**Background**

Firms that clad halls and cold stores lift insulated sandwich panels by crane. Slings crush the edges and get in the way at the joint. A specialist maker of lifting gear, selling through dealers, needs a battery-powered vacuum lifter for these panels that hangs from a site crane. Volume is 150 a year, at a middle price.

**Goals**

- Carry a 400 kg panel, level for roofs or upright for walls, and give an upright panel a quarter turn in its own plane.
- Take panels 500 to 1,200 mm wide, at least 2 m long and up to 100 mm thick. Some have ribs up to 50 mm high, with flat strips 140 mm wide between them. Adjusting to a panel needs no tools.
- After any single fault in the vacuum, still hold twice the rated load, level and upright.
- With the power lost, hold the rated load for at least 5 minutes, and warn the operator even if the main battery is flat.
- No single slip of the hand may release a panel.
- Work an 8-hour shift on one charge.
- One operator handles the lifter by hand.

**Constraints**

- EN 13155 applies. The structure takes twice the rated load without permanent set.
- At most 1.9 m long and 1.4 m wide for transport, and 1.2 m from panel face to top, as there is little height under the hook.
- At most 165 kg.
- It hangs on crane hooks up to 35 mm thick and 45 mm deep at the bowl.
- It works outdoors in rain and dust.
- Dealers repair it with ordinary tools and parts from trade stock.

The designer's answer:

**What one fault must leave in hand**

The rated load is 400 kg × 9.81 = 3,924 N. A torn seal or a burst hose may empty everything connected to it, so I need two separate vacuum circuits, each able to hold twice the load alone.

Level, the pads carry the load in pull. Upright, they carry it by friction, and the panel also tries to fold the lifter. With 297 mm from the tilt axis to the seal face and half of a 100 mm panel, that moment is 3,924 N × 0.347 m = 1.36 kN·m. It sizes the tilt lock.

**Long pads for narrow strips**

Only 140 mm of flat is certain, so a pad is 120 mm wide. A round pad of that width, with the same lip, encloses 69 cm². An 800 mm long one encloses 709 cm² and does the work of ten.

At -0.7 bar each long pad pulls 0.0709 m² × 70 kPa = 4.96 kN. Four pads, two per circuit, would need a friction of 7,848 / 9,926 = 0.79 to hold twice the load upright. Six pads, three per circuit, need 0.53, so I take six. Each circuit has two pads at one end of the lifter and the middle one at the other.

The seal is closed-cell EPDM sponge, 26 mm high. Vacuum squeezes it by 8 mm until a treaded rubber mat meets the panel. The mat carries the side load, and its grooves drain water and spread the vacuum.

**A frame that follows the panel**

Pads fixed to one plate couldn't follow different ribs. Instead, a beam carries a cross arm at each end, 880 mm apart, and three pads slide on each arm. They cover 449 to 1,130 mm across.

The arms are 50 × 50 × 4 mm S355 tube, 1,200 mm long. Half the load on one pad at full reach would bend its arm with 1,962 N × 455 mm = 0.89 kN·m, about 94 MPa. With the seal squeezed and the pads' 10 mm of float used up, the arm still passes 65 mm above the panel, over a 50 mm rib.

With the arms upright, each carrier must not slip under (400 + 57) kg × 9.81 / 6 = 747 N, where 57 kg is the pads and carriers. Two hand knobs at 2 N·m press with about 1 kN each. Steel on steel at 0.15 on both faces would hold only 600 N. A 0.8 mm rubber liner on one face raises that to 2 × 1,000 × (0.6 + 0.15) = 1,500 N.

The beam is 90 × 90 × 5 mm tube, 996 mm long, with room inside for a 70 mm hose manifold at each end. Each arm hangs from a collar milled to 90.4 mm, so that its corners take the twist. One M10 bolt locates it. When the beam stands vertical, that bolt also carries its arm's share, about 2.3 kN.

**Tilt and quarter turn by hand**

A powered tilt would have to turn 1.36 kN·m, at a cost in battery, mass and price. The crane can raise a panel about its edge, so tilt and swivel are free joints with pin locks at 0° and 90°.

A single central leg would stand over the swivel's nut. Two 12 mm legs, each in its own fork, leave that nut free. The tilt lock sits 70 mm from the axis and takes 1.36 / 0.07 = 19 kN. Its 19.9 mm pin bends at about 180 MPa where it leaves its guide, and 365 MPa at twice the load. That is too much for S355, so the pin is hardened 42CrMo4. Half a turn of its lever draws it over a cam ridge, and the spring then holds it parked.

The swivel turns on a 35 mm kingpin in a bronze bush, over a greased acetal disc. A panel gripped 100 mm off centre loads the swivel lock with 392 N·m / 0.16 m = 2.5 kN. A peg in a slot limits the turn, so the hoses can't wind up.

**A mast that stores the vacuum**

Separate tanks would need room and mass of their own. The mast has to be there anyway, so it is two 60 × 80 × 4 mm tubes side by side, each closed as one circuit's 1.6 litre reserve. A check valve keeps each reserve from leaking back through the pump. A 2 t shackle takes the hook.

**Pump, valves and warning**

One 12 V diaphragm pump serves both reserves, from -0.75 to -0.80 bar. Two 12 Ah lead blocks in parallel give at most 24 Ah / 5.3 A = 4.5 hours of pumping. The alarm sounds at -0.70 bar and has its own 9 V battery.

Each circuit has its own slide valve. Sliding out one sleeve releases three pads and sounds the alarm, while the other three still hold a level panel. An upright one may slip. A filter with a water trap guards each reserve.

The two main hoses loop under the swivel plate into the beam, where each divides to both ends. Quick couplings and unions let the arms come off.

**150 a year from plate and tube**

At this volume, press tools for steel don't pay. The frame is sawn tube and laser-cut plate, MAG welded, then zinc plated or painted. Bores that must line up are reamed after welding. The box and battery carrier are folded from DC01. Pins and bushes are turned. Only the pad seals and mats, 900 of each a year, justify moulds. The controller case is sintered from nylon powder. Pump, valves, gauges, fittings and batteries are trade parts.

**Building and mending it**

Each reserve is welded and leak tested alone, while its seams can be reached. The manifolds go into the beam with their hoses on and stay loose until the tees are connected through a hand hole in the rear wall. Then come swivel, mast, box, cover, battery and handle, and last the arms and pads. The wires and tubes behind the cover have slack to draw it 100 mm forward. The battery pack comes off with two wing nuts and a plug.

**Held against the brief**

- **Load, level, one circuit lost:** met for a panel gripped within 100 mm of its middle lengthwise. With the panel centred, the lone pad at one end carries 1,962 N and pulls 4,963 N, 2.5 times. At 100 mm off, it carries 3,924 × 540 / 880 = 2,408 N, which leaves 2.06 times. The front pads must stand at least as far out as the middle ones.
- **Load, upright, one circuit lost:** missed. With the arms upright, a lone carrier sees 4.0 kN at twice the load, and its knobs hold an estimated 2.2 kN at 3 N·m, so it slides to a stop. The grip on dry panels is to be tested: it needs a friction of 0.53, and I estimate 0.7 to 0.8 with the panel's moment counted. On wet ones, at 0.3, both circuits hold at best 2.3 times the load. One holds at best 1.1 times, and with that moment only about 2 × 0.3 / 0.8 = 0.75 times, so the panel may slide. Each carrier needs a hand-set pin through its arm. An upright panel needs a slack safety sling for twice the load, worked out to clear the joint.
- **Panel sizes and rib height:** met, at 449 mm across the pads, 1,680 mm along them and 65 mm over the panel. Hand knobs free and clamp the carriers, so adjusting needs no tools.
- **Rib patterns:** missed in part. The middle pads slide only behind the beam, so the three rows can't find flat strips on every panel. A question for the buyer: which rib spacings matter?
- **Level, upright and quarter turn:** met for level and for the turn of a centred panel, with locks at both ends. Missed in part for upright: a rated panel leans about 21° and must be eased to the wall. The hook point must shift over the common centre of mass of upright panel and lifter; reach, mass and height are to be worked out.
- **Five minutes without power, 8-hour shift:** to be tested. Both depend on how much the panels leak. The leak that reserves and battery allow must be worked out first.
- **Warning on a flat battery:** not shown yet. The alarm has power with the main switch on or off, but its 12 V sounder must be tested on a worn 9 V battery, and changed if too faint. Wired through that switch, the 9 V battery would leave the alarm dead if someone switched off with a panel held, so it goes straight to the controller's board. With the switch off, the board wakes every 2 s to read the pads' vacuum, and stays on while they hold any. The waking takes an estimated 0.1 mA, so 500 mAh last about 5,000 hours in store.
- **No release by one slip:** missed. One valve sleeve frees only half the pads, but the two sit 13 mm apart, slide the same way and have no latch, so one snag can draw both. Each sleeve needs a spring latch to be pressed before it slides.
- **One operator:** guiding by the 456 mm handlebar is to be tried with a rated panel. Missed for turning one gripped 100 mm off centre, which loads the handle with 392 N·m / 0.405 m = 0.97 kN: the swivel needs a self-locking hand gear, still to be sized, as a brake couldn't help to raise the heavy end. Missed for tilting: the empty frame takes an estimated 390 N to hold, so it is unlocked only while it rests on something. A gas spring, still to be sized, must balance the empty frame.
- **Twice the load without set:** to be proof tested. The stress at the beam's hand hole with the panel upright must be worked out before that, and the hole's edge stiffened if it's too high. EN 13155 also waits on the misses in this list.
- **Size:** met as modelled, at 1,680 × 1,200 mm and 1,074 mm high. The shifting hook point must fit in the 126 mm of height left.
- **Mass:** met as modelled. My budget was 134 kg; I now estimate 146 kg. The changes in this list must fit in the 19 kg left.
- **Hook:** met, with 40 mm inside the shackle and 61 mm above the lugs for a rounded hook section. A square-edged one 35 mm thick sits 10 mm lower under the bow, which leaves 51 mm for its 45 mm depth. Lugs 10 mm taller would leave it only 41 mm. The 14 mm of lug over the pin's hole shears at about 16 MPa at twice the load.
- **Rain and dust:** sponge seals close the box's roof, sides and front, but its floor has open gaps, and so has the controller at its plugs. The board needs a protective coating; then to be tested.
- **Repair:** met for pump, valves, hoses and batteries. Missed for pad seals, mats, sleeve liners, wear disc, bushes, lock parts and the controller, which only the maker supplies. Will the buyer accept dealers stocking these from the maker?
- **Price:** not costed; to be done before release, with these changes included.

Several of these misses show even at the rated load. The lean of 21° comes from a hook point fixed over the mast. And if one circuit fails upright, a lone carrier may see 2.06 kN at the rated load, more than its knobs hold at 2 N·m. Even the 2.2 kN estimated at 3 N·m leaves too little to trust. Until the pins and the sling are in, a panel should go upright only in tests, with nobody near it.

None of these changes is in the model that follows. All of them hold up its release.

design.py (build123d, millimetres) builds the pieces and their assembly, and ends with product, the parts list, where each made piece names the folder of its shop programs. Part 1 of 3:

FILE: design.py
"""Six-pad battery vacuum lifter for sandwich panels, 400 kg, closed layout, hanging with its pads level."""
from math import cos, degrees, radians, sin, tan

from build123d import *


# Threads (major diameter, pitch); the pipe threads are ISO 228
G14, G38, M22 = (13.16, 1.337), (16.66, 1.337), (22, 1)
BOSS_D, BOSS_L, BOSS_HOLE, TAIL_THREAD = 18, 11, 18.25, 12  # G1/4 half socket welded into thin walls, ISO 1179 stud end

# Pads
PAD_L, PAD_W, PAD_T, SEAL_H = 800, 120, 4, 26
PAD_TOP = SEAL_H + PAD_T
STUD_XS, STUD_L, PORT_X = (-340, -186, 186, 340), 35, 252
SEAL_RIM, SEAL_LEAN, SEAL_LIP, SEAL_ROOT, SEAL_WEB = 1, 6, 6, 20, 7
STUD_COLLAR, STUD_SPIGOT, STUD_SPIGOT_L, RING_BORE, RING_CORD, RING_GAP = 19, 10, 2, 13, 2, 1.5  # O-ring 13 x 2
RETAINER_L, RETAINER_W, RETAINER_T = 756, 76, 3
MAT_L, MAT_W, MAT_T, MAT_SLOT = 748, 68, 8, 20
TREAD_PITCH, TREAD_GROOVE, TREAD_ROWS, SCREEN_D, SCREEN_T = 24, 3, 29, 18, 0.5
RETAINER_Z = SEAL_H - SEAL_WEB - RETAINER_T
DOUBLER_L, DOUBLER_W, DOUBLER_T = 400, 110, 8
PAD_YS, SPREAD = (-400, 115, 475), 1130

# Carriers and cross arms
CARRIER_L, CARRIER_W, CARRIER_H, CARRIER_T = 152, 100, 116, 3
CARRIER_Z = PAD_TOP + DOUBLER_T
FLOAT = 10
ARM, ARM_WALL, ARM_L, ARM_X, ARM_Z = 50, 4, 1200, 440, 108
ARM_TOP = ARM_Z + ARM / 2
SLEEVE, SLEEVE_WALL, SLEEVE_L, SLEEVE_RING, SLEEVE_NOTCH = 60, 4, 93, 28, 45  # depth of the notch
KNOB_Y = (SLEEVE_L - SLEEVE_RING) / 2
LINER_L, LINER_W, LINER_R, LINER_T = SLEEVE_L - 2, 40, 2, 0.8
SLEEVE_Z = ARM_Z + (SLEEVE - ARM) / 2 - SLEEVE_WALL - LINER_T
KNOB_D, KNOB_STUD, STOP_KNOB_D = 44, 20, 32
PAD_Y_MAX = (SPREAD - PAD_W) / 2
STOP_KNOB_Y = PAD_Y_MAX + CARRIER_W / 2 + STOP_KNOB_D / 2
COLLAR, COLLAR_STOCK, COLLAR_BORE, COLLAR_BORE_R, COLLAR_L, LOCK_WASHER_T = 100, 6, 90.4, 8.5, 60, 2.5
COLLAR_TOP = ARM_TOP + COLLAR
PAD_Y_MIN = (COLLAR + KNOB_D) / 2 + KNOB_Y

# Beam
BEAM, BEAM_WALL, BEAM_L = 90, 5, 996
BEAM_TOP = COLLAR_TOP - (COLLAR - COLLAR_BORE) / 2
BEAM_Z, BEAM_BOTTOM = BEAM_TOP - BEAM / 2, BEAM_TOP - BEAM
BEAM_CROSS_HOLES = ((328, 0, 11), (484, 0, 9), (278, -17, 9))  # x, z, diameter; unused in the closed layout
BEAM_TOP_HOLE_X = 192
MANIFOLD_L, MANIFOLD_W, MANIFOLD_H, MANIFOLD_X = 36, 70, 40, 478
MANIFOLD_PITCH, MANIFOLD_PORT_H, MANIFOLD_SCREW_Y = 23, 22, 11.5
MANIFOLD_BLIND, PORT_DEPTH, PORT_DRILL, FIXING_TAP, FIXING_DRILL = 26, 14.5, 11.8, 13, 15.5
OUTLET_Z = BEAM_BOTTOM + BEAM_WALL + MANIFOLD_PORT_H
INLETS, INLET_D, INLET_NUT_T, INLET_TAIL_L = ((-50, 179), (-80, 199)), 17.5, 5, 12  # x, z: blue circuit, clear circuit
DISTRIBUTOR_Y, DISTRIBUTOR_L, DISTRIBUTOR_THREAD = -29, 56, 19
HAND_HOLE_AT, HAND_HOLE_L, HAND_HOLE_H, HAND_HOLE_R = (-65, 3), 110, 56, 15  # x, z from the beam's middle, in the rear wall

# Handle
HANDLE, HANDLE_WALL, HANDLE_Y, HANDLE_Z, POST_TOP = 35, 2, -405, 181, 484
HANDLE_FOOT_L, HANDLE_FOOT_T = 130, 6
HANDLE_BOLTS = ((-50, -28), (50, -28), (0, 29))  # x, z from the beam's middle
SLEEVE_NUT_D, SLEEVE_NUT_L = 11, 20
HANDLE_ARM_L = -HANDLE_Y - HANDLE / 2 - BEAM / 2 - HANDLE_FOOT_T
POST_BOTTOM = HANDLE_Z - HANDLE / 2
BAR_D, BAR_WALL, BAR_L, BAR_Z, BAR_HOLE = 22, 2, 456, 461, 22.25
GRIP_D, GRIP_L, GRIP_END, GRIP_BORE, GRIP_PANEL_L, GRIP_PANEL_W = 32, 115, 5, 21.4, 85, 10

# Swivel
INDEX, INDEX_FRONT, INDEX_R, INDEX_T = 290, 172, 80, 10
DISC_D, DISC_T, GREASE_R, GREASE_WAY = 220, 2, 70, 7
SWIVEL_L, SWIVEL_W, SWIVEL_R, SWIVEL_T = 310, 346, 95, 12
SWIVEL_Z = BEAM_TOP + INDEX_T + DISC_T
SWIVEL_TOP = SWIVEL_Z + SWIVEL_T
KINGPIN_BORE, KINGPIN_D, KINGPIN_HEAD, KINGPIN_HEAD_T, KINGPIN_M, KINGPIN_THREAD = 35, 34.84, 45, 6, (30, 2), 40
KINGPIN_GROOVE = 44
SWIVEL_SEAT, SWIVEL_FLANGE, SWIVEL_FLANGE_T, THRUST_T, SWIVEL_PRESS = 42, 56, 3, 6, 0.08  # pressing and zinc leave 0.07 of running play
END_PLAY, CASTLE_AF, CASTLE_CROWN, CASTLE_HEX, CASTLE_H, CASTLE_SLOT, SPLIT_PIN_D = 0.1, 46, 42, 15, 24, 7, 6.3  # DIN 979 M30x2
THRUST_Z = SWIVEL_TOP + SWIVEL_FLANGE_T + END_PLAY
KINGPIN_L = SWIVEL_TOP + SWIVEL_FLANGE_T / 2 - BEAM_BOTTOM  # ends short of the washer, so the nut sets the end play
SPLIT_PIN_Z = THRUST_Z + THRUST_T + CASTLE_HEX + SPLIT_PIN_D
INDEX_XY = 113
PEG_D, PEG_L, PEG_R, PEG_ANGLE, PEG_SLOT = 12, 22, 120, 35, 13
SWIVEL_RANGE, SWIVEL_OVER = 90, 0.2  # the stops lie just beyond the lock holes

# Tilt
MAST_Y, TILT_H, TILT_RANGE = 30, 45, 90
TILT_Z = SWIVEL_TOP + TILT_H
LEG_X, LEG_T, LEG_W, TOE, LOCK_LEG_FRONT = 60, 12, 60, 60, 44
CHEEK_T, CHEEK_W, CHEEK_R, CHEEK_GAP, CHEEK_HEEL, CHEEK_TOE, CHEEK_TIP = 12, 76, 30, 1, 60, 95, 5
FORK_IN, FORK_OUT = LEG_X - CHEEK_GAP - CHEEK_T, LEG_X + LEG_T + CHEEK_GAP + CHEEK_T
TILT_BORE, TILT_PIN_D, TILT_SEAT, TILT_BUSH_L, CHEEK_HOLE = 20, 19.86, 25, 13, 20
TILT_PRESS = 0.07  # pressing and zinc leave 0.06 of running play
TILT_PIN_M, TILT_PIN_THREAD, TILT_PIN_AF, TILT_PIN_HEAD, TILT_NECK, TILT_NECK_L, TILT_HEAD_GAP = 16, 26, 27, 12, 15.9, 11, 0.4
TILT_PIN_L = FORK_OUT + TILT_HEAD_GAP - FORK_IN - CHEEK_T  # the nut clamps the inner cheek to this shoulder, and leaves the fork open
RIB_GAP = 0.5  # the stops lie just beyond the lock holes
RIB_L, RIB_TOP, RIB_H, RIB_YS = 70, 50, TILT_H - LEG_W / 2 - RIB_GAP, (-15, 95)
TILT_LOCK_R, LOCK_TOE, LOCK_CROWN = 70, 92, 24

# Cam locks
LOCK_D, LOCK_L, LOCK_SPIGOT, LOCK_SPIGOT_L = 30, 60, 27, 11.5
CAM_Z, CAM_ANGLE, CAM_RIDGE, CAM_STOCK, CAM_TOE = 46, 28, 12, 7, 7.5
LOCK_PARK = 2 * CAM_RIDGE * tan(radians(CAM_ANGLE))
LOCK_LIFT = round(LOCK_PARK / 2 + CAM_TOE)  # with the cap's toe on the ridge; it parks 1.1 lower
LOCK_BORE, LOCK_GUIDE, LOCK_ROOM, LOCK_FLOOR, LOCK_STEM_WAY, LOCK_STEM_BORE = 20, 30, 19.75, 38, 10.5, 10  # only the head is guided, the stem runs free
LOCK_PIN_D, LOCK_STEM, LOCK_REACH, LOCK_SHOULDER, LOCK_HOLE = 19.9, 9.9, 24.5, 14, 20.5
LOCK_SEAT = LOCK_SPIGOT + 0.3
SPRING_D, SPRING_WIRE, SPRING_FREE = 19, 1.5, 29.5
LEVER_D, LEVER_L, LEVER_Z, BALL_D, BALL_THREAD, LEVER_THREAD = 6, 95, 54, 20, 8, 10

# Mast: each tube is the vacuum reserve of one circuit
TUBE_W, TUBE_D, TUBE_WALL = 60, 80, 4
FOOT_L, FOOT_W, FOOT_T, FOOT_Z = 158, 96, 12, 461
CAP_L, CAP_W, CAP_T, CAP_Z = 137, 96, 10, 923
TUBE_L = CAP_Z - FOOT_Z - FOOT_T
TUBE_Z, SUCTION_Z, FILTER_Z, DRAIN_Y, DRAIN_WAY = CAP_Z - TUBE_L / 2, 698, 550, 20, 18
TANK_RECESS, TANK_PLAY, TANK_LID_T, TANK_FLOOR_T = 6, 0.3, 4, 10
WEB_H, WEB_T = 42, 8
HEAD_L, HEAD_H, HEAD_T = 135, 67, 8
LUG_X, LUG_T, LUG_H, LUG_FRONT, LUG_DROP, LUG_HOLE = 8, 10, 62, 68, 65, 19.5
SHACKLE_Z, SHACKLE_BAR, SHACKLE_GAP, SHACKLE_RISE, SHACKLE_EYE, SHACKLE_PIN = 971, 17, 40, 65, 38, 18
BOX_BAR_L, BOX_BAR_H, BOX_BAR_T, BOX_BOLT_X, BOX_BOLT_Z = 190, 30, 8, 80, 100

# Slide valves
BRACKET_T = 6
VALVE_X = -LEG_X - LEG_T - BRACKET_T
VALVES = ((-32, 446), (-14, 399))  # y, z: blue circuit, clear circuit
VALVE_BARREL, VALVE_STOP, VALVE_SLEEVE_D, VALVE_SLEEVE_L, VALVE_STROKE, VALVE_L = 22, 3, 42, 42, 10, 64
SLIM_SLEEVE_D = 32
TEE_L, TEE_BRANCH, TEE_LEAN, ELBOW_L, ELBOW_DROP, ELBOW_LEAN = 36, 34, 15, 42, 44, 18

# Pump box
BOX_L, BOX_H, BOX_T, BOX_Z, BOX_FRONT = 566, 264, 2, 632, -35
BOX_BACK = MAST_Y + TUBE_D / 2 + BOX_BAR_T + BOX_T
COVER_SEAL_T, COVER_SEAL_GAP, SEAL_BAND, ROOF_SEAL_T, ROOF_SEAL_GRIP = 3, 2, 8, 6, 1.5
BOX_EDGE = BOX_FRONT + COVER_SEAL_GAP
BOX_TOP, BOX_BOTTOM = BOX_Z + BOX_H / 2, BOX_Z - BOX_H / 2
COVER_L, COVER_H, COVER_LIP, COVER_Y = 570, 272, 20, BOX_FRONT - BOX_T
COVER_SCREW_X, COVER_SCREW_Z, TAB, TAB_T = 272, 103, 18, 8
GAUGES = ((239, 675), (239, 578))  # x, z
GAUGE_D, GAUGE_FLANGE, GAUGE_PCD, GAUGE_DEPTH = 63, 85, 75, 28  # EN 837 size 63 with a three-hole front flange
PUMP_X, PUMP_Y, PUMP_FEET, MOUNT_H, PUMP_H, PUMP_HEAD_X = -195, 34, (120, 50), 15, 125, -45
PUMP_Z = BOX_BOTTOM + BOX_T + MOUNT_H
SENSOR_TEE_L, CHECK_VALVE_L, PUSH_IN_L = 26, 35, 12
FILTER_REACH, FILTER_W, FILTER_DROP, BOWL_D, BOWL_L, BOWL_COCK, BOWL_HOLE, BOWL_M = 35, 36, 20, 30, 42, 8, 34, (24, 1.5)
TANK_ELBOW_L, TANK_ELBOW_DROP, TANK_ELBOW_LEANS = 34, 30, (-75, 45)
SWITCH_AT, FUSE_AT, SOUNDER_AT = (-114, 56), (140, 40), (185, 20)  # x, y
GAUGE_LINES_AT, GROMMET_HOLE = ((-160, -18), (-135, -18)), 14
PLUG_Y, PLUG_Z, PLUG_W, PLUG_T, PLUG_L, PLUG_LAP, PLUG_HOLES = 20, 686, 37, 16, 48, 15, 19  # SB50 housing
PLUG_SPACER_T, PLUG_SCREW_Z, LEAD_HOLE_Z = 12, PLUG_Z - 22, 622
BACKUP_AT, BACKUP_HOLES, BACKUP_WALL = (190, 712), 66, 3
CELL_L, CELL_W, CELL_T = 48.5, 26.5, 17.5  # IEC 6LR61

# Controller
CASE_X, CASE_Z, CASE_L, CASE_H, CASE_DEPTH, CASE_R, CASE_WALL, CASE_BACK = 128, 626, 134, 96, 36, 8, 2.5, -5
CASE_EARS = ((0, 58), (0, -58), (79, 0))
CASE_FLANGE, FACE_LEDGE, CASE_SEAL_T, CASE_SEAL_GAP = 4.5, 2, 1.5, 1
FACE_RIM, FACE_T, FACE_SCREWS = 3.5, 1.5, (111, 69)
WINDOW_L, WINDOW_H, WINDOW_UP, PANE_T, WINDOW_BARS, WINDOW_BAR = 64, 24, 18, 2, (0, 13), 2
LAMPS, LENS_D, BUTTON, BUTTON_L, BUTTON_H = ((-40, 9), (40, 9)), 5.5, (37, -13), 12, 9
BOARD_L, BOARD_H, BOARD_T, BOARD_SCREWS, BOARD_LEVEL = 100, 84, 1.6, (90, 74), 22
SOCKET_XS, SOCKET_DOWN, PLUG_BAY_L, PLUG_BAY_TOP, PLUG_BAY_DEPTH = (-21.3, -7.1, 7.1, 21.3), 33, 78, -21, 14
SENSORS = ((38, 22), (24, -13), (-38, 22), (-38, -7))  # pads of the blue and the clear circuit, then their reserves

# Battery pack
BLOCK_L, BLOCK_W, BLOCK_H, POLE_X, POLE_Y = 151, 98, 95, 25, -42  # 12 V 12 Ah block
PACK_X, PACK_Y, PACK_L, PACK_W, PACK_H, PACK_T = 183, 63, 202, 157, 87, 1.5
PACK_PITCH, PACK_STUD_X, PACK_STUD_Y = 48, 50, 115
STRAP_W, STRAP_T, STRAP_R, STRAP_STUD_H, STRAP_END, STRAP_HOLE = 25, 3, 6, 35, 20, 6.5
BOOT_L, BOOT_W, BOOT_H, PACK_FUSE_L = 10, 12, 9, 30
SHELF_L, SHELF_W, SHELF_H = 160, 60, 40

FERRULE_L, UNION_L, COUPLING_L = 32, 38, 62
MAIN_HOSE, TIE_D = 16, 2.5
UP = (Align.CENTER, Align.CENTER, Align.MIN)
DOWN = (Align.CENTER, Align.CENTER, Align.MAX)
CUT = Mode.SUBTRACT


# ---------------------------------------------------------------- shared features
def half_section(*points):
    """Half of a round piece's section, from (diameter, z) points."""
    with BuildSketch(Plane.XZ) as section:
        with BuildLine():
            Polyline(*[(d / 2, z) for d, z in points], close=True)
        make_face()
    return section.sketch


def hollow_section(plane, width, height, wall):
    """A cold-formed hollow section to EN 10219."""
    with BuildSketch(plane) as section:
        RectangleRounded(width, height, 2 * wall)
        RectangleRounded(width - 2 * wall, height - 2 * wall, wall, mode=CUT)
    return section.sketch


def hexagon(across, z=0):
    with BuildSketch(Plane.XY.offset(z)) as section:
        RegularPolygon(across / 2, 6, major_radius=False)
    return section.sketch


def folded(length, width, t, walls, inset=0):
    """A sheet of that outside size whose edges are folded up, inside radius t; walls: {direction in degrees: height}."""
    edge = {a: (width if a % 180 else length) / 2 - 2 * t * (a in walls) for a in (0, 90, 180, 270)}
    with BuildPart() as sheet:
        with Locations((-edge[180], -edge[270])):
            Box(edge[0] + edge[180], edge[90] + edge[270], t, align=Align.MIN)
        for a, height in walls.items():
            left, right = edge[(a + 90) % 360] - inset, edge[(a + 270) % 360] - inset
            with BuildSketch(Plane(Rot(0, 0, a) * Pos(edge[a], left, 2 * t) * Plane.XZ.location)):
                Circle(2 * t)
                Circle(t, mode=CUT)
                Rectangle(2 * t, 2 * t, align=(Align.MIN, Align.MAX), mode=Mode.INTERSECT)
                with Locations((t, 0)):
                    Rectangle(t, height - 2 * t, align=Align.MIN)
            extrude(amount=left + right)
    return sheet.part


def polar(radius, angle):
    return radius * cos(radians(angle)), radius * sin(radians(angle))


# ---------------------------------------------------------------- pads and carriers
def make_pad_plate():
    with BuildPart() as plate:
        with BuildSketch():
            SlotOverall(PAD_L, PAD_W)
            with Locations(*[(x, 0) for x in STUD_XS]):
                Circle(9 / 2, mode=CUT)
            with Locations((PORT_X, 0)):
                Circle(BOSS_HOLE / 2, mode=CUT)
        extrude(amount=PAD_T)
    return plate.part


def make_pad_seal():
    """Closed-cell EPDM sponge, bonded to the plate all over its back. Vacuum squeezes the rim by 31 %."""
    with BuildPart() as seal:
        for z, inset in ((0, SEAL_RIM + SEAL_LEAN), (SEAL_H, SEAL_RIM)):
            with BuildSketch(Plane.XY.offset(z)):
                SlotOverall(PAD_L - 2 * inset, PAD_W - 2 * inset)
        loft(ruled=True)
        for z, inset in ((0, SEAL_RIM + SEAL_LEAN + SEAL_LIP), (SEAL_H - SEAL_WEB, SEAL_ROOT)):
            with BuildSketch(Plane.XY.offset(z)):
                SlotOverall(PAD_L - 2 * inset, PAD_W - 2 * inset)
        loft(ruled=True, mode=CUT)
        with Locations(*[(x, 0) for x in STUD_XS]):
            Hole((STUD_COLLAR + 1) / 2)
        with Locations((PORT_X, 0)):
            Hole(BOSS_D / 2 + 3)  # room for the weld
    return seal.part


def make_retainer():
    with BuildPart() as retainer:
        with BuildSketch():
            SlotOverall(RETAINER_L, RETAINER_W)
            with Locations(*[(x, 0) for x in STUD_XS]):
                Circle((STUD_SPIGOT + 0.3) / 2, mode=CUT)
            with Locations((PORT_X, 0)), PolarLocations(4.5, 4):
                Circle(3 / 2, mode=CUT)  # ways to the port, behind the screen
        extrude(amount=RETAINER_T)
    return retainer.part


def make_weld_stud():
    """Plug welded into the retainer. Its step seats under the pad plate, and an O-ring round the step seals the stud's hole."""
    collar = SEAL_WEB - RING_GAP
    with BuildPart() as stud:
        revolve(half_section((0, -STUD_SPIGOT_L), (STUD_SPIGOT, -STUD_SPIGOT_L), (STUD_SPIGOT, 0), (STUD_COLLAR, 0), (STUD_COLLAR, collar), (RING_BORE, collar),
                             (RING_BORE, SEAL_WEB), (8, SEAL_WEB), (8, STUD_L - 1), (6, STUD_L), (0, STUD_L)))
    return stud.part


def make_friction_mat():  # carries the panel once the rim is squeezed; the tread drains water and leads the vacuum under it
    with BuildPart() as mat:
        with BuildSketch():
            SlotOverall(MAT_L, MAT_W)
            with Locations((PORT_X, MAT_W / 2)):
                SlotCenterToCenter(MAT_W, MAT_SLOT, rotation=90, mode=CUT)
        extrude(amount=MAT_T)
        with BuildSketch():
            with GridLocations(TREAD_PITCH, 0, TREAD_ROWS, 1):
                Rectangle(TREAD_GROOVE, 2 * MAT_W)
            Rectangle(2 * MAT_L, TREAD_GROOVE)
            with Locations((PORT_X, MAT_W / 2)):
                Rectangle(TREAD_PITCH, MAT_W + TREAD_PITCH)
        extrude(amount=TREAD_GROOVE, mode=CUT)
    return mat.part


def make_doubler():
    with BuildPart() as doubler:
        with BuildSketch():
            SlotOverall(DOUBLER_L, DOUBLER_W)
            with Locations(*[(x, 0) for x in STUD_XS[1:3]]):
                Circle(9 / 2, mode=CUT)
        extrude(amount=DOUBLER_T)
    return doubler.part


def make_carrier_wall():
    """Half of the open box. Its hole is taller than the arm, so the pad floats."""
    length = CARRIER_L - CARRIER_T
    with BuildPart() as wall:
        with Locations((CARRIER_T / 2, CARRIER_H / 2)):
            add(folded(length, CARRIER_H, CARRIER_T, {0: CARRIER_W}))
        with BuildSketch():
            with Locations((0, ARM_TOP - CARRIER_Z)):
                RectangleRounded(ARM + 1, ARM + FLOAT, 4, align=(Align.CENTER, Align.MAX))
        extrude(amount=CARRIER_T, mode=CUT)
        with BuildSketch(Plane.YZ.offset(CARRIER_L / 2)):
            with Locations((CARRIER_H - 36, CARRIER_W / 2)):
                RectangleRounded(56, 52, 4)
        extrude(amount=-CARRIER_T, mode=CUT)
    return wall.part


def make_carrier_sleeve():
    """Two clamp rings on a common floor."""
    with BuildPart() as sleeve:
        extrude(hollow_section(Plane.XZ, SLEEVE, SLEEVE, SLEEVE_WALL), SLEEVE_L / 2, both=True)
        with GridLocations(0, 2 * KNOB_Y, 1, 2):
            Cylinder(11 / 2, SLEEVE, align=UP, mode=CUT)
        with Locations((0, 0, SLEEVE / 2)):
            Box(SLEEVE, SLEEVE_L - 2 * SLEEVE_RING, SLEEVE_NOTCH, align=DOWN, mode=CUT)
    return sleeve.part


def make_sleeve_liner():  # the knobs draw it against the arm: at 2 Nm each, 2 x 1000 N x (0.6 + 0.15) hold twice a carrier's 745 N
    with BuildPart() as liner:
        with BuildSketch():
            RectangleRounded(LINER_W, LINER_L, LINER_R)
        extrude(amount=LINER_T)
    return liner.part


def make_cross_arm():
    with BuildPart() as arm:
        extrude(hollow_section(Plane.XZ, ARM, ARM, ARM_WALL), ARM_L / 2, both=True)
        with GridLocations(0, 2 * STOP_KNOB_Y, 1, 2):
            Cylinder(7 / 2, ARM, align=UP, mode=CUT)
    return arm.part


def make_collar():
    """Matched to its end of the beam, a close fit, so that its four corners take the twist of an upright panel and the bolt only locates it."""
    with BuildPart() as collar:
        extrude(hollow_section(Plane.YZ, COLLAR, COLLAR, COLLAR_STOCK), COLLAR_L / 2, both=True)
        with BuildSketch(Plane.YZ):
            RectangleRounded(COLLAR_BORE, COLLAR_BORE, COLLAR_BORE_R)
        extrude(amount=COLLAR_L / 2, both=True, mode=CUT)
        Cylinder(11 / 2, COLLAR, align=UP, mode=CUT)
    return collar.part


# ---------------------------------------------------------------- beam and handle
def make_beam():
    with BuildPart() as beam:
        extrude(hollow_section(Plane.YZ, BEAM, BEAM, BEAM_WALL), BEAM_L / 2, both=True)
        with Locations((0, 0, BEAM / 2)):  # the kingpin is welded at its head, and in this groove through the whole wall, dressed flush under the index plate
            CounterSinkHole(KINGPIN_BORE / 2, KINGPIN_GROOVE / 2, BEAM, 90)
        for x in (ARM_X, BEAM_TOP_HOLE_X):
            with GridLocations(2 * x, 0, 2, 1):
                Cylinder(11 / 2, BEAM, align=UP, mode=CUT)
        for x, z, d in BEAM_CROSS_HOLES:
            with Locations(Plane.XZ), Locations((-x, z), (x, z)):
                Hole(d / 2)
        with BuildSketch(Plane.XZ):
            with Locations(*HANDLE_BOLTS):
                Circle((SLEEVE_NUT_D + 0.2) / 2)
            with Locations(*[(x, z - BEAM_Z) for x, z in INLETS]):
                Circle(INLET_D / 2)
        extrude(amount=BEAM, mode=CUT)
        with BuildSketch(Plane.XZ), Locations(HAND_HOLE_AT):  # the distributors are put on the manifolds' hoses here, and are held and checked through it
            RectangleRounded(HAND_HOLE_L, HAND_HOLE_H, HAND_HOLE_R)
        extrude(amount=-BEAM, mode=CUT)
        with Locations(Pos(0, 0, -BEAM / 2) * Rot(180, 0, 0)), GridLocations(2 * MANIFOLD_X, 2 * MANIFOLD_SCREW_Y, 2, 2):
            CounterSinkHole(5.5 / 2, 11.2 / 2, 2 * BEAM_WALL, 90)
    return beam.part


def make_manifold():  # one passage of one circuit, and a branched one of the other
    with BuildPart() as block:
        Box(MANIFOLD_L, MANIFOLD_W, MANIFOLD_H, align=UP)
        outer = Plane((MANIFOLD_L / 2, 0, MANIFOLD_PORT_H), x_dir=(0, 1, 0), z_dir=(1, 0, 0))
        with Locations(outer):
            with GridLocations(MANIFOLD_PITCH, 0, 3, 1):
                Cylinder(G14[0] / 2, PORT_DEPTH, align=DOWN, mode=CUT)
            Cylinder(PORT_DRILL / 2, MANIFOLD_BLIND, align=DOWN, mode=CUT)
        with Locations(outer.offset(-MANIFOLD_L)), GridLocations(2 * MANIFOLD_PITCH, 0, 2, 1):
            Cylinder(G14[0] / 2, PORT_DEPTH, align=UP, mode=CUT)
            Cylinder(PORT_DRILL / 2, MANIFOLD_L, align=UP, mode=CUT)
        with Locations(Plane((0, -MANIFOLD_W / 2, MANIFOLD_PORT_H), z_dir=(0, -1, 0))):
            Cylinder(5 / 2, MANIFOLD_W / 2, align=DOWN, mode=CUT)
            Cylinder(6 / 2, PORT_DEPTH, align=DOWN, mode=CUT)
        with GridLocations(0, 2 * MANIFOLD_SCREW_Y, 1, 2):
            Cylinder(5 / 2, FIXING_TAP, align=UP, mode=CUT)
            Cylinder(4.2 / 2, FIXING_DRILL, align=UP, mode=CUT)
    return block.part


def make_handle_foot():
    with BuildPart() as foot:
        with BuildSketch() as outline:
            with Locations((0, -37)):
                Rectangle(HANDLE_FOOT_L, 38)
            Rectangle(HANDLE + 12, BEAM - 8)
            fillet(outline.vertices(), 4)
            with Locations(*HANDLE_BOLTS):
                Circle(9 / 2, mode=CUT)
            Circle(10 / 2, mode=CUT)  # drains the plating bath
        extrude(amount=HANDLE_FOOT_T)
    return foot.part


def make_handle_arm():
    with BuildPart() as arm:
        extrude(hollow_section(Plane.XY, HANDLE, HANDLE, HANDLE_WALL), HANDLE_ARM_L)
    return arm.part


def make_handle_post():
    with BuildPart() as post:
        extrude(hollow_section(Plane.XY, HANDLE, HANDLE, HANDLE_WALL), POST_TOP - POST_BOTTOM)
        with Locations(Plane.YZ), Locations((0, BAR_Z - POST_BOTTOM)):
            Hole(BAR_HOLE / 2)
    return post.part


def make_post_cap():
    with BuildPart() as cap:
        with BuildSketch():
            RectangleRounded(HANDLE - 2, HANDLE - 2, 3)
        extrude(amount=3)
    return cap.part


def make_handlebar():
    with BuildPart() as bar:
        Cylinder(BAR_D / 2, BAR_L)
        Hole(BAR_D / 2 - BAR_WALL)
    return bar.part


# ---------------------------------------------------------------- swivel
def make_index_plate():  # its front carries the released lock pin all the way from one hole to the other
    with BuildPart() as plate:
        with BuildSketch():
            with Locations((0, INDEX / 2)):
                RectangleRounded(INDEX, INDEX / 2 + INDEX_FRONT, INDEX_R, align=(Align.CENTER, Align.MAX))
            Circle((KINGPIN_BORE + 0.3) / 2, mode=CUT)
            with Locations((-INDEX_XY, -INDEX_XY), (INDEX_XY, -INDEX_XY)):
                Circle(LOCK_HOLE / 2, mode=CUT)
            with BuildLine(mode=Mode.PRIVATE):
                sweep_of_peg = CenterArc((0, 0), PEG_R, PEG_ANGLE, SWIVEL_RANGE)
            SlotArc(sweep_of_peg, PEG_SLOT, mode=CUT)
        extrude(amount=INDEX_T)
    return plate.part


def threaded_end(d, pitch, shoulder, length):
    """(diameter, z) of a thread from its relief at the shoulder to its chamfered tip."""
    root, tip = d - 1.5 * pitch, shoulder + length
    return (root, shoulder), (root, shoulder + 1.5 * pitch), (d, shoulder + 1.5 * pitch), (d, tip - 0.75 * pitch), (root, tip), (0, tip)


def make_kingpin():
    with BuildPart() as pin:
        revolve(half_section((0, -KINGPIN_HEAD_T), (KINGPIN_HEAD, -KINGPIN_HEAD_T), (KINGPIN_HEAD, 0), (KINGPIN_D, 0), (KINGPIN_D, KINGPIN_L - 1),
                             (KINGPIN_D - 2, KINGPIN_L), *threaded_end(*KINGPIN_M, KINGPIN_L, KINGPIN_THREAD)))
        with Locations(Plane.XZ), Locations((0, SPLIT_PIN_Z - BEAM_BOTTOM)):
            Hole(SPLIT_PIN_D / 2)
    return pin.part


def make_wear_disc():  # the stop peg turns it with the swivel plate, and its slots spread the grease from the nipple
    with BuildPart() as disc:
        with BuildSketch():
            Circle(DISC_D / 2)
            SlotCenterPoint(polar(PEG_R / 2, PEG_ANGLE), polar(PEG_R, PEG_ANGLE), 2 * PEG_D)
            with Locations(polar(PEG_R, PEG_ANGLE)):
                Circle((PEG_D + 0.3) / 2, mode=CUT)
            Circle((KINGPIN_BORE + 0.5) / 2, mode=CUT)
            for angle in range(90, 450, 120):
                with BuildLine(mode=Mode.PRIVATE):
                    ring = CenterArc((0, 0), GREASE_R, angle - 55, 110)
                SlotArc(ring, GREASE_WAY, mode=CUT)
                SlotCenterPoint(polar(DISC_D / 4 + 7, angle), polar(DISC_D / 2 - 12, angle), GREASE_WAY, mode=CUT)
        extrude(amount=DISC_T)
    return disc.part


def make_swivel_plate():
    with BuildPart() as plate:
        with BuildSketch():
            RectangleRounded(SWIVEL_L, SWIVEL_W, SWIVEL_R)
            Circle(SWIVEL_SEAT / 2, mode=CUT)
            with Locations((-INDEX_XY, -INDEX_XY)):
                Circle(LOCK_SEAT / 2, mode=CUT)
            with Locations(polar(PEG_R, PEG_ANGLE)):
                Circle(PEG_D / 2, mode=CUT)
            with Locations((0, GREASE_R)):
                Circle(6 / 2, mode=CUT)  # for the grease nipple
        extrude(amount=SWIVEL_T)
    return plate.part


def make_swivel_bush():
    seat = SWIVEL_SEAT + SWIVEL_PRESS
    with BuildPart() as bush:
        revolve(half_section((KINGPIN_BORE, -SWIVEL_FLANGE_T), (SWIVEL_FLANGE, -SWIVEL_FLANGE_T), (SWIVEL_FLANGE, 0), (seat, 0), (seat, SWIVEL_T - 1),
                             (seat - 1, SWIVEL_T - 0.5), (KINGPIN_BORE + 1, SWIVEL_T - 0.5), (KINGPIN_BORE, SWIVEL_T - 1)))
    return bush.part


def make_thrust_washer():
    with BuildPart() as washer:
        Cylinder(SWIVEL_FLANGE / 2, THRUST_T, align=UP)
        Hole((KINGPIN_M[0] + 0.5) / 2)
    return washer.part


# ---------------------------------------------------------------- tilt and locks
def cheek_outline(hole):
    with BuildSketch() as outline:
        Circle(CHEEK_R)
        Polygon((-CHEEK_W / 2, -TILT_H), (CHEEK_W / 2, -TILT_H), (CHEEK_R, 0), (-CHEEK_R, 0), align=None)
        Circle(hole / 2, mode=CUT)
    return outline.sketch


def make_cheek():
    with BuildPart() as cheek:
        extrude(cheek_outline(CHEEK_HOLE), CHEEK_T)
    return cheek.part


def make_inner_cheek():
    with BuildPart() as cheek:
        extrude(cheek_outline(TILT_PIN_M), CHEEK_T)
    return cheek.part


def make_lock_cheek():
    """Takes 19 kN at the lock with the rated panel upright, and twice that without set. Its toe, welded on the outer side, carries the thrust past the kingpin."""
    back, rise = polar(LOCK_CROWN, 25)
    with BuildPart() as cheek:
        with BuildSketch():
            Polygon((-CHEEK_TOE, -TILT_H), (CHEEK_HEEL, -TILT_H), (CHEEK_HEEL, 0), (back, TILT_LOCK_R + rise),
                    (-LOCK_CROWN, TILT_LOCK_R), (-CHEEK_W / 2, 0), (-CHEEK_TOE, CHEEK_TIP - TILT_H), align=None)
            with Locations((0, TILT_LOCK_R)):
                Circle(LOCK_CROWN)
                Circle(LOCK_SEAT / 2, mode=CUT)
            Circle(CHEEK_HOLE / 2, mode=CUT)
        extrude(amount=CHEEK_T)
    return cheek.part


def make_stop_rib():
    with BuildPart() as rib:
        with BuildSketch():
            Polygon((0, 0), (RIB_L, 0), (RIB_L, 5), (RIB_TOP, RIB_H), (0, RIB_H), align=None)
        extrude(amount=LEG_T)
    return rib.part


def make_tilt_pin():
    with BuildPart() as pin:
        extrude(hexagon(TILT_PIN_AF), -TILT_PIN_HEAD)
        revolve(half_section((0, 0), (TILT_PIN_D, 0), (TILT_PIN_D, TILT_PIN_L - 0.3), (TILT_PIN_D - 0.6, TILT_PIN_L), (TILT_NECK, TILT_PIN_L),
                             (TILT_NECK, TILT_PIN_L + TILT_NECK_L), *threaded_end(TILT_PIN_M, 2, TILT_PIN_L + TILT_NECK_L, TILT_PIN_THREAD)))
    return pin.part


def make_tilt_bush():
    with BuildPart() as bush:
        Cylinder((TILT_SEAT + TILT_PRESS) / 2, TILT_BUSH_L)
        Hole(TILT_BORE / 2)
        chamfer(bush.faces().sort_by(Axis.Z)[-1].edges(), 0.5)
    return bush.part


def leg_outline(toe, *front):
    """A mast leg about the tilt axis; front: its front edge from the top down. Its toe lands on the front rib, its back on the rear one."""
    with BuildSketch() as outline:
        Circle(LEG_W / 2)
        Polygon((0, -LEG_W / 2), (LEG_W / 2, 0), (LEG_W / 2, FOOT_Z - TILT_Z), *front, (-toe, 0), (-toe, -LEG_W / 2), align=None)
    return outline.sketch


def make_leg():
    with BuildPart() as leg:
        extrude(leg_outline(TOE, (-LEG_W / 2, FOOT_Z - TILT_Z), (-LEG_W / 2, LEG_W / 2)), LEG_T)
        Hole(TILT_SEAT / 2)
    return leg.part


def make_lock_leg():
    """Widens from the mast to the lock holes, as it carries the whole moment of an upright panel."""
    with BuildPart() as leg:
        extrude(leg_outline(LOCK_TOE, (-LOCK_LEG_FRONT, FOOT_Z - TILT_Z)), LEG_T)
        Hole(TILT_SEAT / 2)
        with Locations(polar(TILT_LOCK_R, 90), polar(TILT_LOCK_R, 90 + TILT_RANGE)):
            Hole(LOCK_HOLE / 2)
    return leg.part


CAM_PLANE = Plane(Pos(0, 0, CAM_Z) * Rot(0, -CAM_ANGLE, 0))
PARK_PLANE = Plane(Pos(0, 0, CAM_Z + LOCK_PARK) * Rot(0, CAM_ANGLE, 0))


def make_lock_body():
    """Half a turn of the cap climbs the slanted end, passes its ridge and drops onto the counter-slant, so the spring holds the lever at both ends."""
    with BuildPart() as body:
        Cylinder(LOCK_D / 2, CAM_Z + CAM_STOCK, align=UP)
        split(bisect_by=CAM_PLANE, keep=Keep.BOTTOM)
        split(bisect_by=PARK_PLANE, keep=Keep.BOTTOM)
        Cylinder(LOCK_SPIGOT / 2, LOCK_SPIGOT_L, align=DOWN)
        chamfer(body.faces().sort_by(Axis.Z)[0].edges(), 0.5)
        Hole(LOCK_STEM_WAY / 2)
        with Locations((0, 0, -LOCK_SPIGOT_L)):
            Cylinder(LOCK_ROOM / 2, LOCK_SPIGOT_L + LOCK_FLOOR, align=UP, mode=CUT)
            Cylinder(LOCK_BORE / 2, LOCK_SPIGOT_L + LOCK_GUIDE, align=UP, mode=CUT)
    return body.part


def make_lock_cap():
    with BuildPart() as cap:
        with Locations((0, 0, LOCK_L)):
            Cylinder(LOCK_D / 2, LOCK_L - CAM_Z + CAM_TOE, align=DOWN)
        chamfer(cap.faces().sort_by(Axis.Z)[-1].edges(), 1)
        split(bisect_by=CAM_PLANE, keep=Keep.TOP)
        Cylinder(LOCK_STEM_BORE / 2, LOCK_L, align=UP, mode=CUT)
        with Locations(Plane.XZ), Locations((0, LEVER_Z)):
            Hole(LEVER_D / 2)
            Cylinder((LEVER_D + 0.1) / 2, LOCK_D, align=DOWN, mode=CUT)  # the lever bears here with its plain shank
    return cap.part


def make_lock_pin():
    with BuildPart() as pin:
        revolve(half_section((0, -LOCK_REACH), (LOCK_PIN_D - 2, -LOCK_REACH), (LOCK_PIN_D, 1 - LOCK_REACH), (LOCK_PIN_D, LOCK_SHOULDER),
                             (LOCK_STEM, LOCK_SHOULDER), (LOCK_STEM, LOCK_L - 0.5), (LOCK_STEM - 1, LOCK_L), (0, LOCK_L)))
        with Locations(Plane.XZ), Locations((0, LEVER_Z)):
            Hole((LEVER_D + 0.1) / 2)
    return pin.part


def make_lock_lever():
    with BuildPart() as lever:
        Cylinder(LEVER_D / 2, LEVER_L, align=UP)
    return lever.part


def make_lock_spring():
    with BuildPart() as spring:
        Cylinder(SPRING_D / 2, LOCK_FLOOR - LOCK_SHOULDER, align=UP)
        Hole(SPRING_D / 2 - SPRING_WIRE)
    return spring.part


# ---------------------------------------------------------------- mast
def make_mast_tube():
    with BuildPart() as tube:
        extrude(hollow_section(Plane.XY, TUBE_W, TUBE_D, TUBE_WALL), TUBE_L / 2, both=True)
        with Locations(Plane.YZ), Locations((0, SUCTION_Z - TUBE_Z), (0, FILTER_Z - TUBE_Z)):
            Cylinder(BOSS_HOLE / 2, TUBE_W, align=UP, mode=CUT)
    return tube.part


def tank_end_outline():
    """Lid and floor are let into each single tube, fillet welded all round and leak tested before the two tubes are paired."""
    with BuildSketch() as outline:
        RectangleRounded(TUBE_W - 2 * TUBE_WALL - TANK_PLAY, TUBE_D - 2 * TUBE_WALL - TANK_PLAY, TUBE_WALL)
    return outline.sketch


def make_tank_lid():
    with BuildPart() as lid:
        extrude(tank_end_outline(), TANK_LID_T)
    return lid.part


def make_tank_floor():  # tapped for the drain plug
    with BuildPart() as floor:
        extrude(tank_end_outline(), TANK_FLOOR_T)
        with Locations((0, DRAIN_Y)):
            Hole(G14[0] / 2)
    return floor.part


def make_mast_foot():
    with BuildPart() as foot:
        with BuildSketch():
            RectangleRounded(FOOT_L, FOOT_W, 5)
            with Locations((0, DRAIN_Y)), GridLocations(TUBE_W, 0, 2, 1):
                Circle(DRAIN_WAY / 2, mode=CUT)  # ways to the drain plugs of the reserves
        extrude(amount=FOOT_T)
    return foot.part


def make_mast_web():
    with BuildPart() as web:
        Box(2 * LEG_X, WEB_H, WEB_T, align=(Align.CENTER, Align.MAX, Align.MIN))
    return web.part


def make_mast_cap():
    with BuildPart() as cap:
        with BuildSketch():
            RectangleRounded(CAP_L, CAP_W, 3)
        extrude(amount=CAP_T)
    return cap.part


def make_head_plate():
    with BuildPart() as plate:
        with BuildSketch():
            Polygon((0, 0), (0, -HEAD_H), (TUBE_W + 2, -HEAD_H), (HEAD_L / 2, 20 - HEAD_H), (HEAD_L / 2, 0), align=None)
            mirror(about=Plane.YZ)
        extrude(amount=HEAD_T)
    return plate.part


def make_lug():
    with BuildPart() as lug:
        with BuildSketch() as outline:
            Polygon((-CAP_W / 2, 0), (CAP_W / 2 - 4, 0), (30, LUG_H), (-25, LUG_H), (-LUG_FRONT, 20), (-LUG_FRONT, -LUG_DROP), (-CAP_W / 2, -LUG_DROP), align=None)
            fillet(outline.vertices().filter_by_position(Axis.Y, 1, LUG_H), 30)
            fillet(outline.vertices().group_by(Axis.Y)[0].sort_by(Axis.X)[0], 12)
            with Locations((0, SHACKLE_Z - CAP_Z - CAP_T)):
                Circle(LUG_HOLE / 2, mode=CUT)
        extrude(amount=LUG_T)
    return lug.part


def make_box_bar():
    with BuildPart() as bar:
        with BuildSketch():
            RectangleRounded(BOX_BAR_L, BOX_BAR_H, 4)
            with GridLocations(2 * BOX_BOLT_X, 0, 2, 1):
                Circle(8 / 2, mode=CUT)
        extrude(amount=BOX_BAR_T)
    return bar.part


def make_roof_strip():  # welded to the mast's face, it fills the roof's slot
    with BuildPart() as strip:
        Box(2 * TUBE_W + 1, MAST_Y - TUBE_D / 2 - BOX_EDGE, BOX_T, align=(Align.CENTER, Align.MIN, Align.MIN))
    return strip.part


def make_valve_bracket():
    (front, upper), (rear, lower) = [(y, z - FOOT_Z) for y, z in VALVES]
    with BuildPart() as bracket:
        with BuildSketch() as outline:
            Polygon((rear - 17, lower - 18), (25, lower - 18), (25, -8), (-14, -8), (-22, upper + 16), (front - 17, upper + 16), (front - 17, upper - 12), align=None)
            fillet(outline.vertices(), 5)
            with Locations((front, upper), (rear, lower)):
                Circle(17 / 2, mode=CUT)
        extrude(amount=BRACKET_T)
    return bracket.part


# ---------------------------------------------------------------- pump box
def make_chassis():
    """Lies on its back: x as in the product, y up the mast, z toward the cover."""
    depth = BOX_BACK - BOX_EDGE
    with BuildPart() as chassis:
        add(folded(BOX_L, BOX_H, BOX_T, {0: depth, 90: depth, 180: depth, 270: depth}))
        with BuildSketch():  # back wall
            with GridLocations(2 * BOX_BOLT_X, 2 * BOX_BOLT_Z, 2, 2):
                Circle(9 / 2)
            with Locations((BACKUP_AT[0], BACKUP_AT[1] - BOX_Z)), GridLocations(BACKUP_HOLES, 0, 2, 1):
                Circle(3.4 / 2)
        extrude(amount=BOX_T, mode=CUT)
        with BuildSketch(Plane((0, BOX_H / 2, BOX_BACK), x_dir=(1, 0, 0), z_dir=(0, 1, 0))):  # roof
            with Locations((0, MAST_Y + TUBE_D / 2 + 0.5)):
                RectangleRounded(2 * TUBE_W + 2, 2 * depth, 4, align=(Align.CENTER, Align.MAX))
            with Locations(SWITCH_AT):
                Circle(22.5 / 2)
        extrude(amount=-BOX_T, mode=CUT)
        with BuildSketch(Plane((0, -BOX_H / 2, BOX_BACK), x_dir=(1, 0, 0), z_dir=(0, 1, 0))):  # floor
            with Locations((0, MAST_Y + TUBE_D / 2 + 0.5)):
                RectangleRounded(2 * TUBE_W + 2, 2 * depth, 4, align=(Align.CENTER, Align.MAX))
            with Locations(FUSE_AT, SOUNDER_AT):
                Circle(22.5 / 2)
            with Locations((0, MAST_Y)), GridLocations(2 * (TUBE_W + FILTER_REACH), 0, 2, 1):
                Circle(BOWL_HOLE / 2)
            with Locations(*GAUGE_LINES_AT):
                Circle(GROMMET_HOLE / 2)
            with Locations((PUMP_X, PUMP_Y)), GridLocations(*PUMP_FEET, 2, 2):
                Circle(4.5 / 2)
        extrude(amount=BOX_T, mode=CUT)
        with BuildSketch(Plane((BOX_L / 2, -BOX_Z, BOX_BACK - PLUG_Y), x_dir=(0, 0, -1), z_dir=(1, 0, 0))):  # right wall
            with Locations((0, PLUG_SCREW_Z)), GridLocations(PLUG_HOLES, 0, 2, 1):
                Circle(3.4 / 2)
            with Locations((0, LEAD_HOLE_Z)):
                Circle(GROMMET_HOLE / 2)
        extrude(amount=-BOX_T, mode=CUT)
    return chassis.part


def make_roof_seal():  # sponge under the roof, pressed against the mast's sides and back
    width, depth = 2 * (TUBE_W - ROOF_SEAL_GRIP), MAST_Y + TUBE_D / 2 - ROOF_SEAL_GRIP - BOX_EDGE
    with BuildPart() as seal:
        with BuildSketch():
            Rectangle(width + 2 * SEAL_BAND, depth + SEAL_BAND, align=(Align.CENTER, Align.MIN))
            RectangleRounded(width, 2 * depth, 2 * TUBE_WALL - ROOF_SEAL_GRIP, mode=CUT)
        extrude(amount=ROOF_SEAL_T)
    return seal.part


def make_cover_seal():  # sponge between the cover and the edges of roof and side walls; the box drains at the bottom
    length = COVER_L - 1
    with BuildPart() as seal:
        with BuildSketch():
            Rectangle(length, BOX_H)
            with Locations((0, -SEAL_BAND)):
                RectangleRounded(length - 2 * SEAL_BAND, BOX_H, 2, mode=CUT)
            with GridLocations(2 * COVER_SCREW_X, 2 * COVER_SCREW_Z, 2, 2):
                RectangleRounded(TAB + 0.4, 2 * TAB + 2, 0.5, mode=CUT)
        extrude(amount=COVER_SEAL_T)
    return seal.part


def make_cover_tab():
    with BuildPart() as tab:
        Box(TAB, 2 * TAB, TAB_T, align=UP)
        Hole(6 / 2)
    return tab.part


def make_cover():
    """Lies on its face: x as in the product, y down the mast."""
    with BuildPart() as cover:
        add(folded(COVER_L, COVER_H, BOX_T, {270: COVER_LIP}, inset=8))
        fillet(cover.edges().filter_by(Axis.Z).group_by(Axis.Y)[-1], 6)
        with BuildSketch(Plane((0, BOX_Z, 0), x_dir=(1, 0, 0), z_dir=(0, 0, -1))):
            with Locations((0, BOX_Z)), GridLocations(2 * COVER_SCREW_X, 2 * COVER_SCREW_Z, 2, 2):
                Circle(7 / 2)
            with Locations(*GAUGES):
                Circle((GAUGE_D + 1) / 2)
                with PolarLocations(GAUGE_PCD / 2, 3, 90):
                    Circle(3.4 / 2)
            with Locations((CASE_X, CASE_Z)):
                RectangleRounded(CASE_L + 1, CASE_H + 1, CASE_R + 0.5)
                with Locations(*CASE_EARS):
                    Circle(3.4 / 2)
        extrude(amount=-BOX_T, mode=CUT)
    return cover.part


def make_plug_spacer():
    with BuildPart() as spacer:
        with BuildSketch():
            RectangleRounded(PLUG_W + 10, 30, 3)
            with GridLocations(PLUG_HOLES, 0, 2, 1):
                Circle(3.4 / 2, mode=CUT)
        extrude(amount=PLUG_SPACER_T)
    return spacer.part


def face_outline(inset=0):
    with BuildSketch() as outline:
        RectangleRounded(CASE_L - 2 * (FACE_RIM + inset), CASE_H - 2 * (FACE_RIM + inset), CASE_R - FACE_RIM - inset)
    return outline.sketch

def make_controller_case():
    ear_face, seat = CASE_BACK - BOX_FRONT, CASE_DEPTH - FACE_T
    with BuildPart() as case:
        with BuildSketch():
            RectangleRounded(CASE_L, CASE_H, CASE_R)
        extrude(amount=CASE_DEPTH)
        with BuildSketch(Plane.XY.offset(ear_face - CASE_SEAL_GAP)):  # sealing flange behind the cover
            RectangleRounded(CASE_L + 2 * CASE_FLANGE, CASE_H + 2 * CASE_FLANGE, CASE_R + CASE_FLANGE)
        extrude(amount=-3)
        with BuildSketch(Plane.XY.offset(ear_face - CASE_SEAL_GAP)):  # ears
            for x, y in CASE_EARS:
                SlotCenterPoint((x / 2, y / 2), (x, y), 10)
        extrude(amount=-8)
        with Locations((0, 0, ear_face)), Locations(*CASE_EARS):
            Cylinder(9 / 2, CASE_SEAL_GAP, align=DOWN)
            Hole(2.3 / 2)
        with BuildSketch(Plane.XY.offset(CASE_WALL)):
            add(face_outline(-0.3))
        extrude(amount=seat - CASE_WALL - 4, mode=CUT)
        with BuildSketch(Plane.XY.offset(CASE_WALL)):  # leaves a ledge for the face's seal
            add(face_outline(FACE_LEDGE))
        extrude(amount=CASE_DEPTH, mode=CUT)
        with BuildSketch():  # posts for the face, tied to the side walls
            with GridLocations(FACE_SCREWS[0] + 7, FACE_SCREWS[1], 2, 2):
                SlotCenterToCenter(7, 8)
        extrude(amount=seat)
        with BuildSketch(Plane.XY.offset(seat - CASE_SEAL_GAP)):
            add(face_outline(-0.3))
            add(face_outline(FACE_LEDGE + 0.3), mode=CUT)
        extrude(amount=CASE_DEPTH, mode=CUT)
        with Locations((0, 0, seat)), GridLocations(*FACE_SCREWS, 2, 2):
            Cylinder(2.3 / 2, 11, align=DOWN, mode=CUT)
        with Locations((0, 0, BOARD_LEVEL)), GridLocations(*BOARD_SCREWS, 2, 2):
            Cylinder(7 / 2, BOARD_LEVEL, align=DOWN)
            Cylinder(2.3 / 2, 11, align=DOWN, mode=CUT)
        with BuildSketch(), Locations((0, PLUG_BAY_TOP)):  # open behind and below, for four MSTB 2,5/2-ST plugs and two fingers
            RectangleRounded(PLUG_BAY_L, CASE_H, 3, align=(Align.CENTER, Align.MAX))
        extrude(amount=PLUG_BAY_DEPTH, mode=CUT)
        with Locations(*SENSORS):
            Cylinder(8 / 2, CASE_WALL, align=UP, mode=CUT)  # ways in for the sensors' tubes
    return case.part


def make_case_seal():
    with BuildPart() as seal:
        with BuildSketch():
            RectangleRounded(CASE_L + 2 * CASE_FLANGE, CASE_H + 2 * CASE_FLANGE, CASE_R + CASE_FLANGE)
            RectangleRounded(CASE_L, CASE_H, CASE_R, mode=CUT)
        extrude(amount=CASE_SEAL_T)
    return seal.part


def make_face_seal():
    with BuildPart() as seal:
        with BuildSketch():
            add(face_outline())
            add(face_outline(FACE_LEDGE), mode=CUT)
        extrude(amount=CASE_SEAL_T)
    return seal.part


def make_controller_face():
    with BuildPart() as face:
        with BuildSketch():
            add(face_outline())
            with Locations((0, WINDOW_UP)):
                RectangleRounded(WINDOW_L, WINDOW_H, 1.5, mode=CUT)
            with Locations(*[(x, WINDOW_UP) for x in WINDOW_BARS]):
                Rectangle(WINDOW_BAR, WINDOW_H)
            with GridLocations(*FACE_SCREWS, 2, 2):
                Circle(3.2 / 2, mode=CUT)
            with Locations(*LAMPS):
                Circle(LENS_D / 2, mode=CUT)
            with Locations(BUTTON):
                RectangleRounded(BUTTON_L, BUTTON_H, 2, mode=CUT)
        extrude(amount=FACE_T)
    return face.part


def make_display_pane():
    with BuildPart() as pane:
        with BuildSketch():
            RectangleRounded(WINDOW_L + 8, WINDOW_H + 8, 2)
        extrude(amount=PANE_T)
    return pane.part


def make_board():
    with BuildPart() as board:
        Box(BOARD_L, BOARD_H, BOARD_T, align=UP)
        with GridLocations(*BOARD_SCREWS, 2, 2):
            Hole(3.2 / 2)
    return board.part


# ---------------------------------------------------------------- battery pack
def make_battery_shelf():
    with BuildPart() as shelf:
        add(folded(SHELF_L, SHELF_W, BOX_T, {90: SHELF_H}))
        with Locations((0, BOX_BACK + SHELF_W / 2 - PACK_STUD_Y)), GridLocations(2 * PACK_STUD_X, 0, 2, 1):
            Hole(7 / 2)
    return shelf.part


def make_battery_carrier():
    with BuildPart() as carrier:
        add(folded(PACK_L, PACK_W, PACK_T, {0: PACK_H, 90: PACK_H, 180: PACK_H, 270: PACK_H}))
        with BuildSketch(Plane.XZ):
            with Locations((0, PACK_H - 12)), GridLocations(PACK_PITCH, 0, 3, 1):
                RectangleRounded(27, 8, 1)
            with Locations((0, 30)), GridLocations(PACK_PITCH, 19, 3, 3):
                Circle(9 / 2)
        extrude(amount=PACK_W, both=True, mode=CUT)
        with Locations(Plane.YZ), Locations((0, STRAP_STUD_H)):
            Hole(4 / 2)
        with Locations((0, PACK_STUD_Y - PACK_Y)), GridLocations(2 * PACK_STUD_X, 0, 2, 1):
            Hole(6 / 2)
    return carrier.part


def make_battery_strap():
    drop = PACK_T + BLOCK_H - STRAP_END
    with BuildPart() as strap:
        with BuildSketch(Plane.XZ):
            RectangleRounded(PACK_L + 2 * STRAP_T, 2 * drop, STRAP_R + STRAP_T, align=(Align.CENTER, Align.MIN))
            with Locations((0, STRAP_T)):
                RectangleRounded(PACK_L, 2 * drop, STRAP_R, align=(Align.CENTER, Align.MIN), mode=CUT)
            Rectangle(2 * PACK_L, drop + STRAP_T, align=(Align.CENTER, Align.MIN), mode=Mode.INTERSECT)
        extrude(amount=STRAP_W / 2, both=True)
        with Locations(Plane.YZ), Locations((0, STRAP_T + PACK_T + BLOCK_H - STRAP_STUD_H)):
            Hole(STRAP_HOLE / 2)
    return strap.part


# ---------------------------------------------------------------- bought fasteners
HEX = {3: (5.5, 2, 2.4, 4), 4: (7, 2.8, 3.2, 5), 8: (13, 5.3, 6.8, 9.2), 10: (16, 6.4, 8.4, 11.4),
       16: (24, 10, 14.8, 19.6)}  # across flats, bolt head, nut, lock nut


def make_bolt(d, length):
    across, head = HEX[d][:2]
    with BuildPart() as bolt:
        extrude(hexagon(across), head)
        revolve(half_section((across, head), (2 * across, head), (2 * across, head - 0.4 * across)), mode=CUT)
        Cylinder(d / 2, length, align=DOWN)
    return bolt.part


def make_lock_nut(d):
    across, _, height, overall = HEX[d]
    with BuildPart() as nut:
        extrude(hexagon(across), height)
        with Locations((0, 0, height)):
            Cone(0.47 * across, 0.4 * across, overall - height, align=UP)
        Hole(d / 2)
    return nut.part


def make_pan_screw(d, length, head, height):
    with BuildPart() as screw:
        Cylinder(head / 2, height, align=UP)
        fillet(screw.faces().sort_by(Axis.Z)[-1].edges(), height / 2)
        with Locations((0, 0, height)):
            Box(head / 2, d / 6, height, mode=CUT)
            Box(d / 6, head / 2, height, mode=CUT)
        Cylinder(d / 2, length, align=DOWN)
    return screw.part


def make_countersunk_screw():
    with BuildPart() as screw:
        revolve(half_section((0, -16), (5, -16), (5, -3.1), (11.2, 0), (0, 0)))
        extrude(hexagon(3), -2, mode=CUT)
    return screw.part


def make_pin(d, length, align=UP):
    with BuildPart() as pin:
        Cylinder(d / 2, length, align=align)
    return pin.part


def make_washer(bore, outside, t):
    with BuildPart() as washer:
        Cylinder(outside / 2, t, align=UP)
        Hole(bore / 2)
    return washer.part


def make_plain_nut(d, across, height):
    with BuildPart() as nut:
        extrude(hexagon(across), height)
        Hole(d / 2)
    return nut.part


def make_castle_nut():
    with BuildPart() as nut:
        extrude(hexagon(CASTLE_AF), CASTLE_HEX)
        Cylinder(CASTLE_CROWN / 2, CASTLE_H, align=UP)
        with Locations((0, 0, CASTLE_HEX)), PolarLocations(18, 6, 30):
            Box(10, CASTLE_SLOT, CASTLE_H, align=UP, mode=CUT)
        Hole(KINGPIN_M[0] / 2)
    return nut.part


def make_split_pin():  # with its legs bent apart
    with BuildPart() as pin:
        Cylinder(5.9 / 2, 42, align=UP)
        with Locations((0, 0, 40.3)):
            Box(6.1, 24, 2.9, align=UP)
        with Locations(Plane.XZ), Locations((0, -2.5)):
            Cylinder(11.8 / 2, 6.1)
            Hole(4.6 / 2)
    return pin.part


def make_o_ring():
    with BuildPart() as ring:
        Torus((RING_BORE + RING_CORD) / 2, RING_CORD / 2)
    return ring.part


def make_grease_nipple():
    with BuildPart() as nipple:
        revolve(half_section((0, -5.5), (6, -5.5), (6, 3), (4.5, 5), (6.5, 7.5), (4, 10), (0, 10)))
        extrude(hexagon(7), 3)
    return nipple.part


def make_socket_plug(d, length, key):
    with BuildPart() as plug:
        Cylinder(d / 2, length, align=DOWN)
        extrude(hexagon(key), -length / 2, mode=CUT)
    return plug.part


def make_strap_bush():
    with BuildPart() as bush:
        revolve(half_section((4.3, 0), (6, 0), (6, STRAP_T), (12, STRAP_T), (12, STRAP_T + 1), (4.3, STRAP_T + 1)))
    return bush.part


def make_wing_nut():
    with BuildPart() as nut:
        with BuildSketch(Plane.XZ):
            Polygon((4, 2), (11.4, 7.2), (15, 13.8), (10.2, 15.6), (4, 7.8), align=None)
            mirror(about=Plane.YZ)
        extrude(amount=1.2, both=True)
        Cone(6, 4.8, 7.8, align=UP)
        Hole(6 / 2)
    return nut.part


def make_knob(d, stud, hub, hub_h, head, head_h, lobes):
    """A lobed knob on a steel stud; z = 0 under the hub."""
    notch = 0.9 * head / lobes
    with BuildPart() as knob:
        with Locations((0, 0, hub_h)):
            Cylinder(head / 2, head_h, align=UP)
        fillet(knob.edges().filter_by(GeomType.CIRCLE), head_h / 3)
        with PolarLocations(head / 2 + 0.6 * notch, lobes):
            Cylinder(notch, hub_h + head_h, align=UP, mode=CUT)
        Cylinder(hub / 2, hub_h, align=UP)
        Cylinder(d / 2, stud, align=DOWN)
    return knob.part


def make_ball_knob():
    with BuildPart() as ball:
        with Locations((0, 0, BALL_D / 2 - 1)):
            Sphere(BALL_D / 2)
        split(bisect_by=Plane.XY)
        Cylinder(LEVER_D / 2, BALL_THREAD + 2, align=UP, mode=CUT)
    return ball.part


def make_grip():
    with BuildPart() as grip:
        revolve(half_section((GRIP_BORE, 0), (GRIP_D + 2, 0), (GRIP_D + 2, 6), (GRIP_D - 1, 12), (GRIP_D + 1, GRIP_L / 2), (GRIP_D, GRIP_L),
                             (0, GRIP_L), (0, GRIP_L - GRIP_END), (GRIP_BORE, GRIP_L - GRIP_END)))
        fillet(grip.faces().sort_by(Axis.Z)[-1].edges(), 4)
        with BuildSketch(*[Plane.XZ.rotated((0, 0, angle)).offset(GRIP_D / 2 - 2) for angle in range(45, 360, 90)]), Locations((0, GRIP_L / 2 + 5)):
            SlotOverall(GRIP_PANEL_L, GRIP_PANEL_W, rotation=90)  # sunk panels
        extrude(amount=GRIP_D / 4, mode=CUT)
    return grip.part
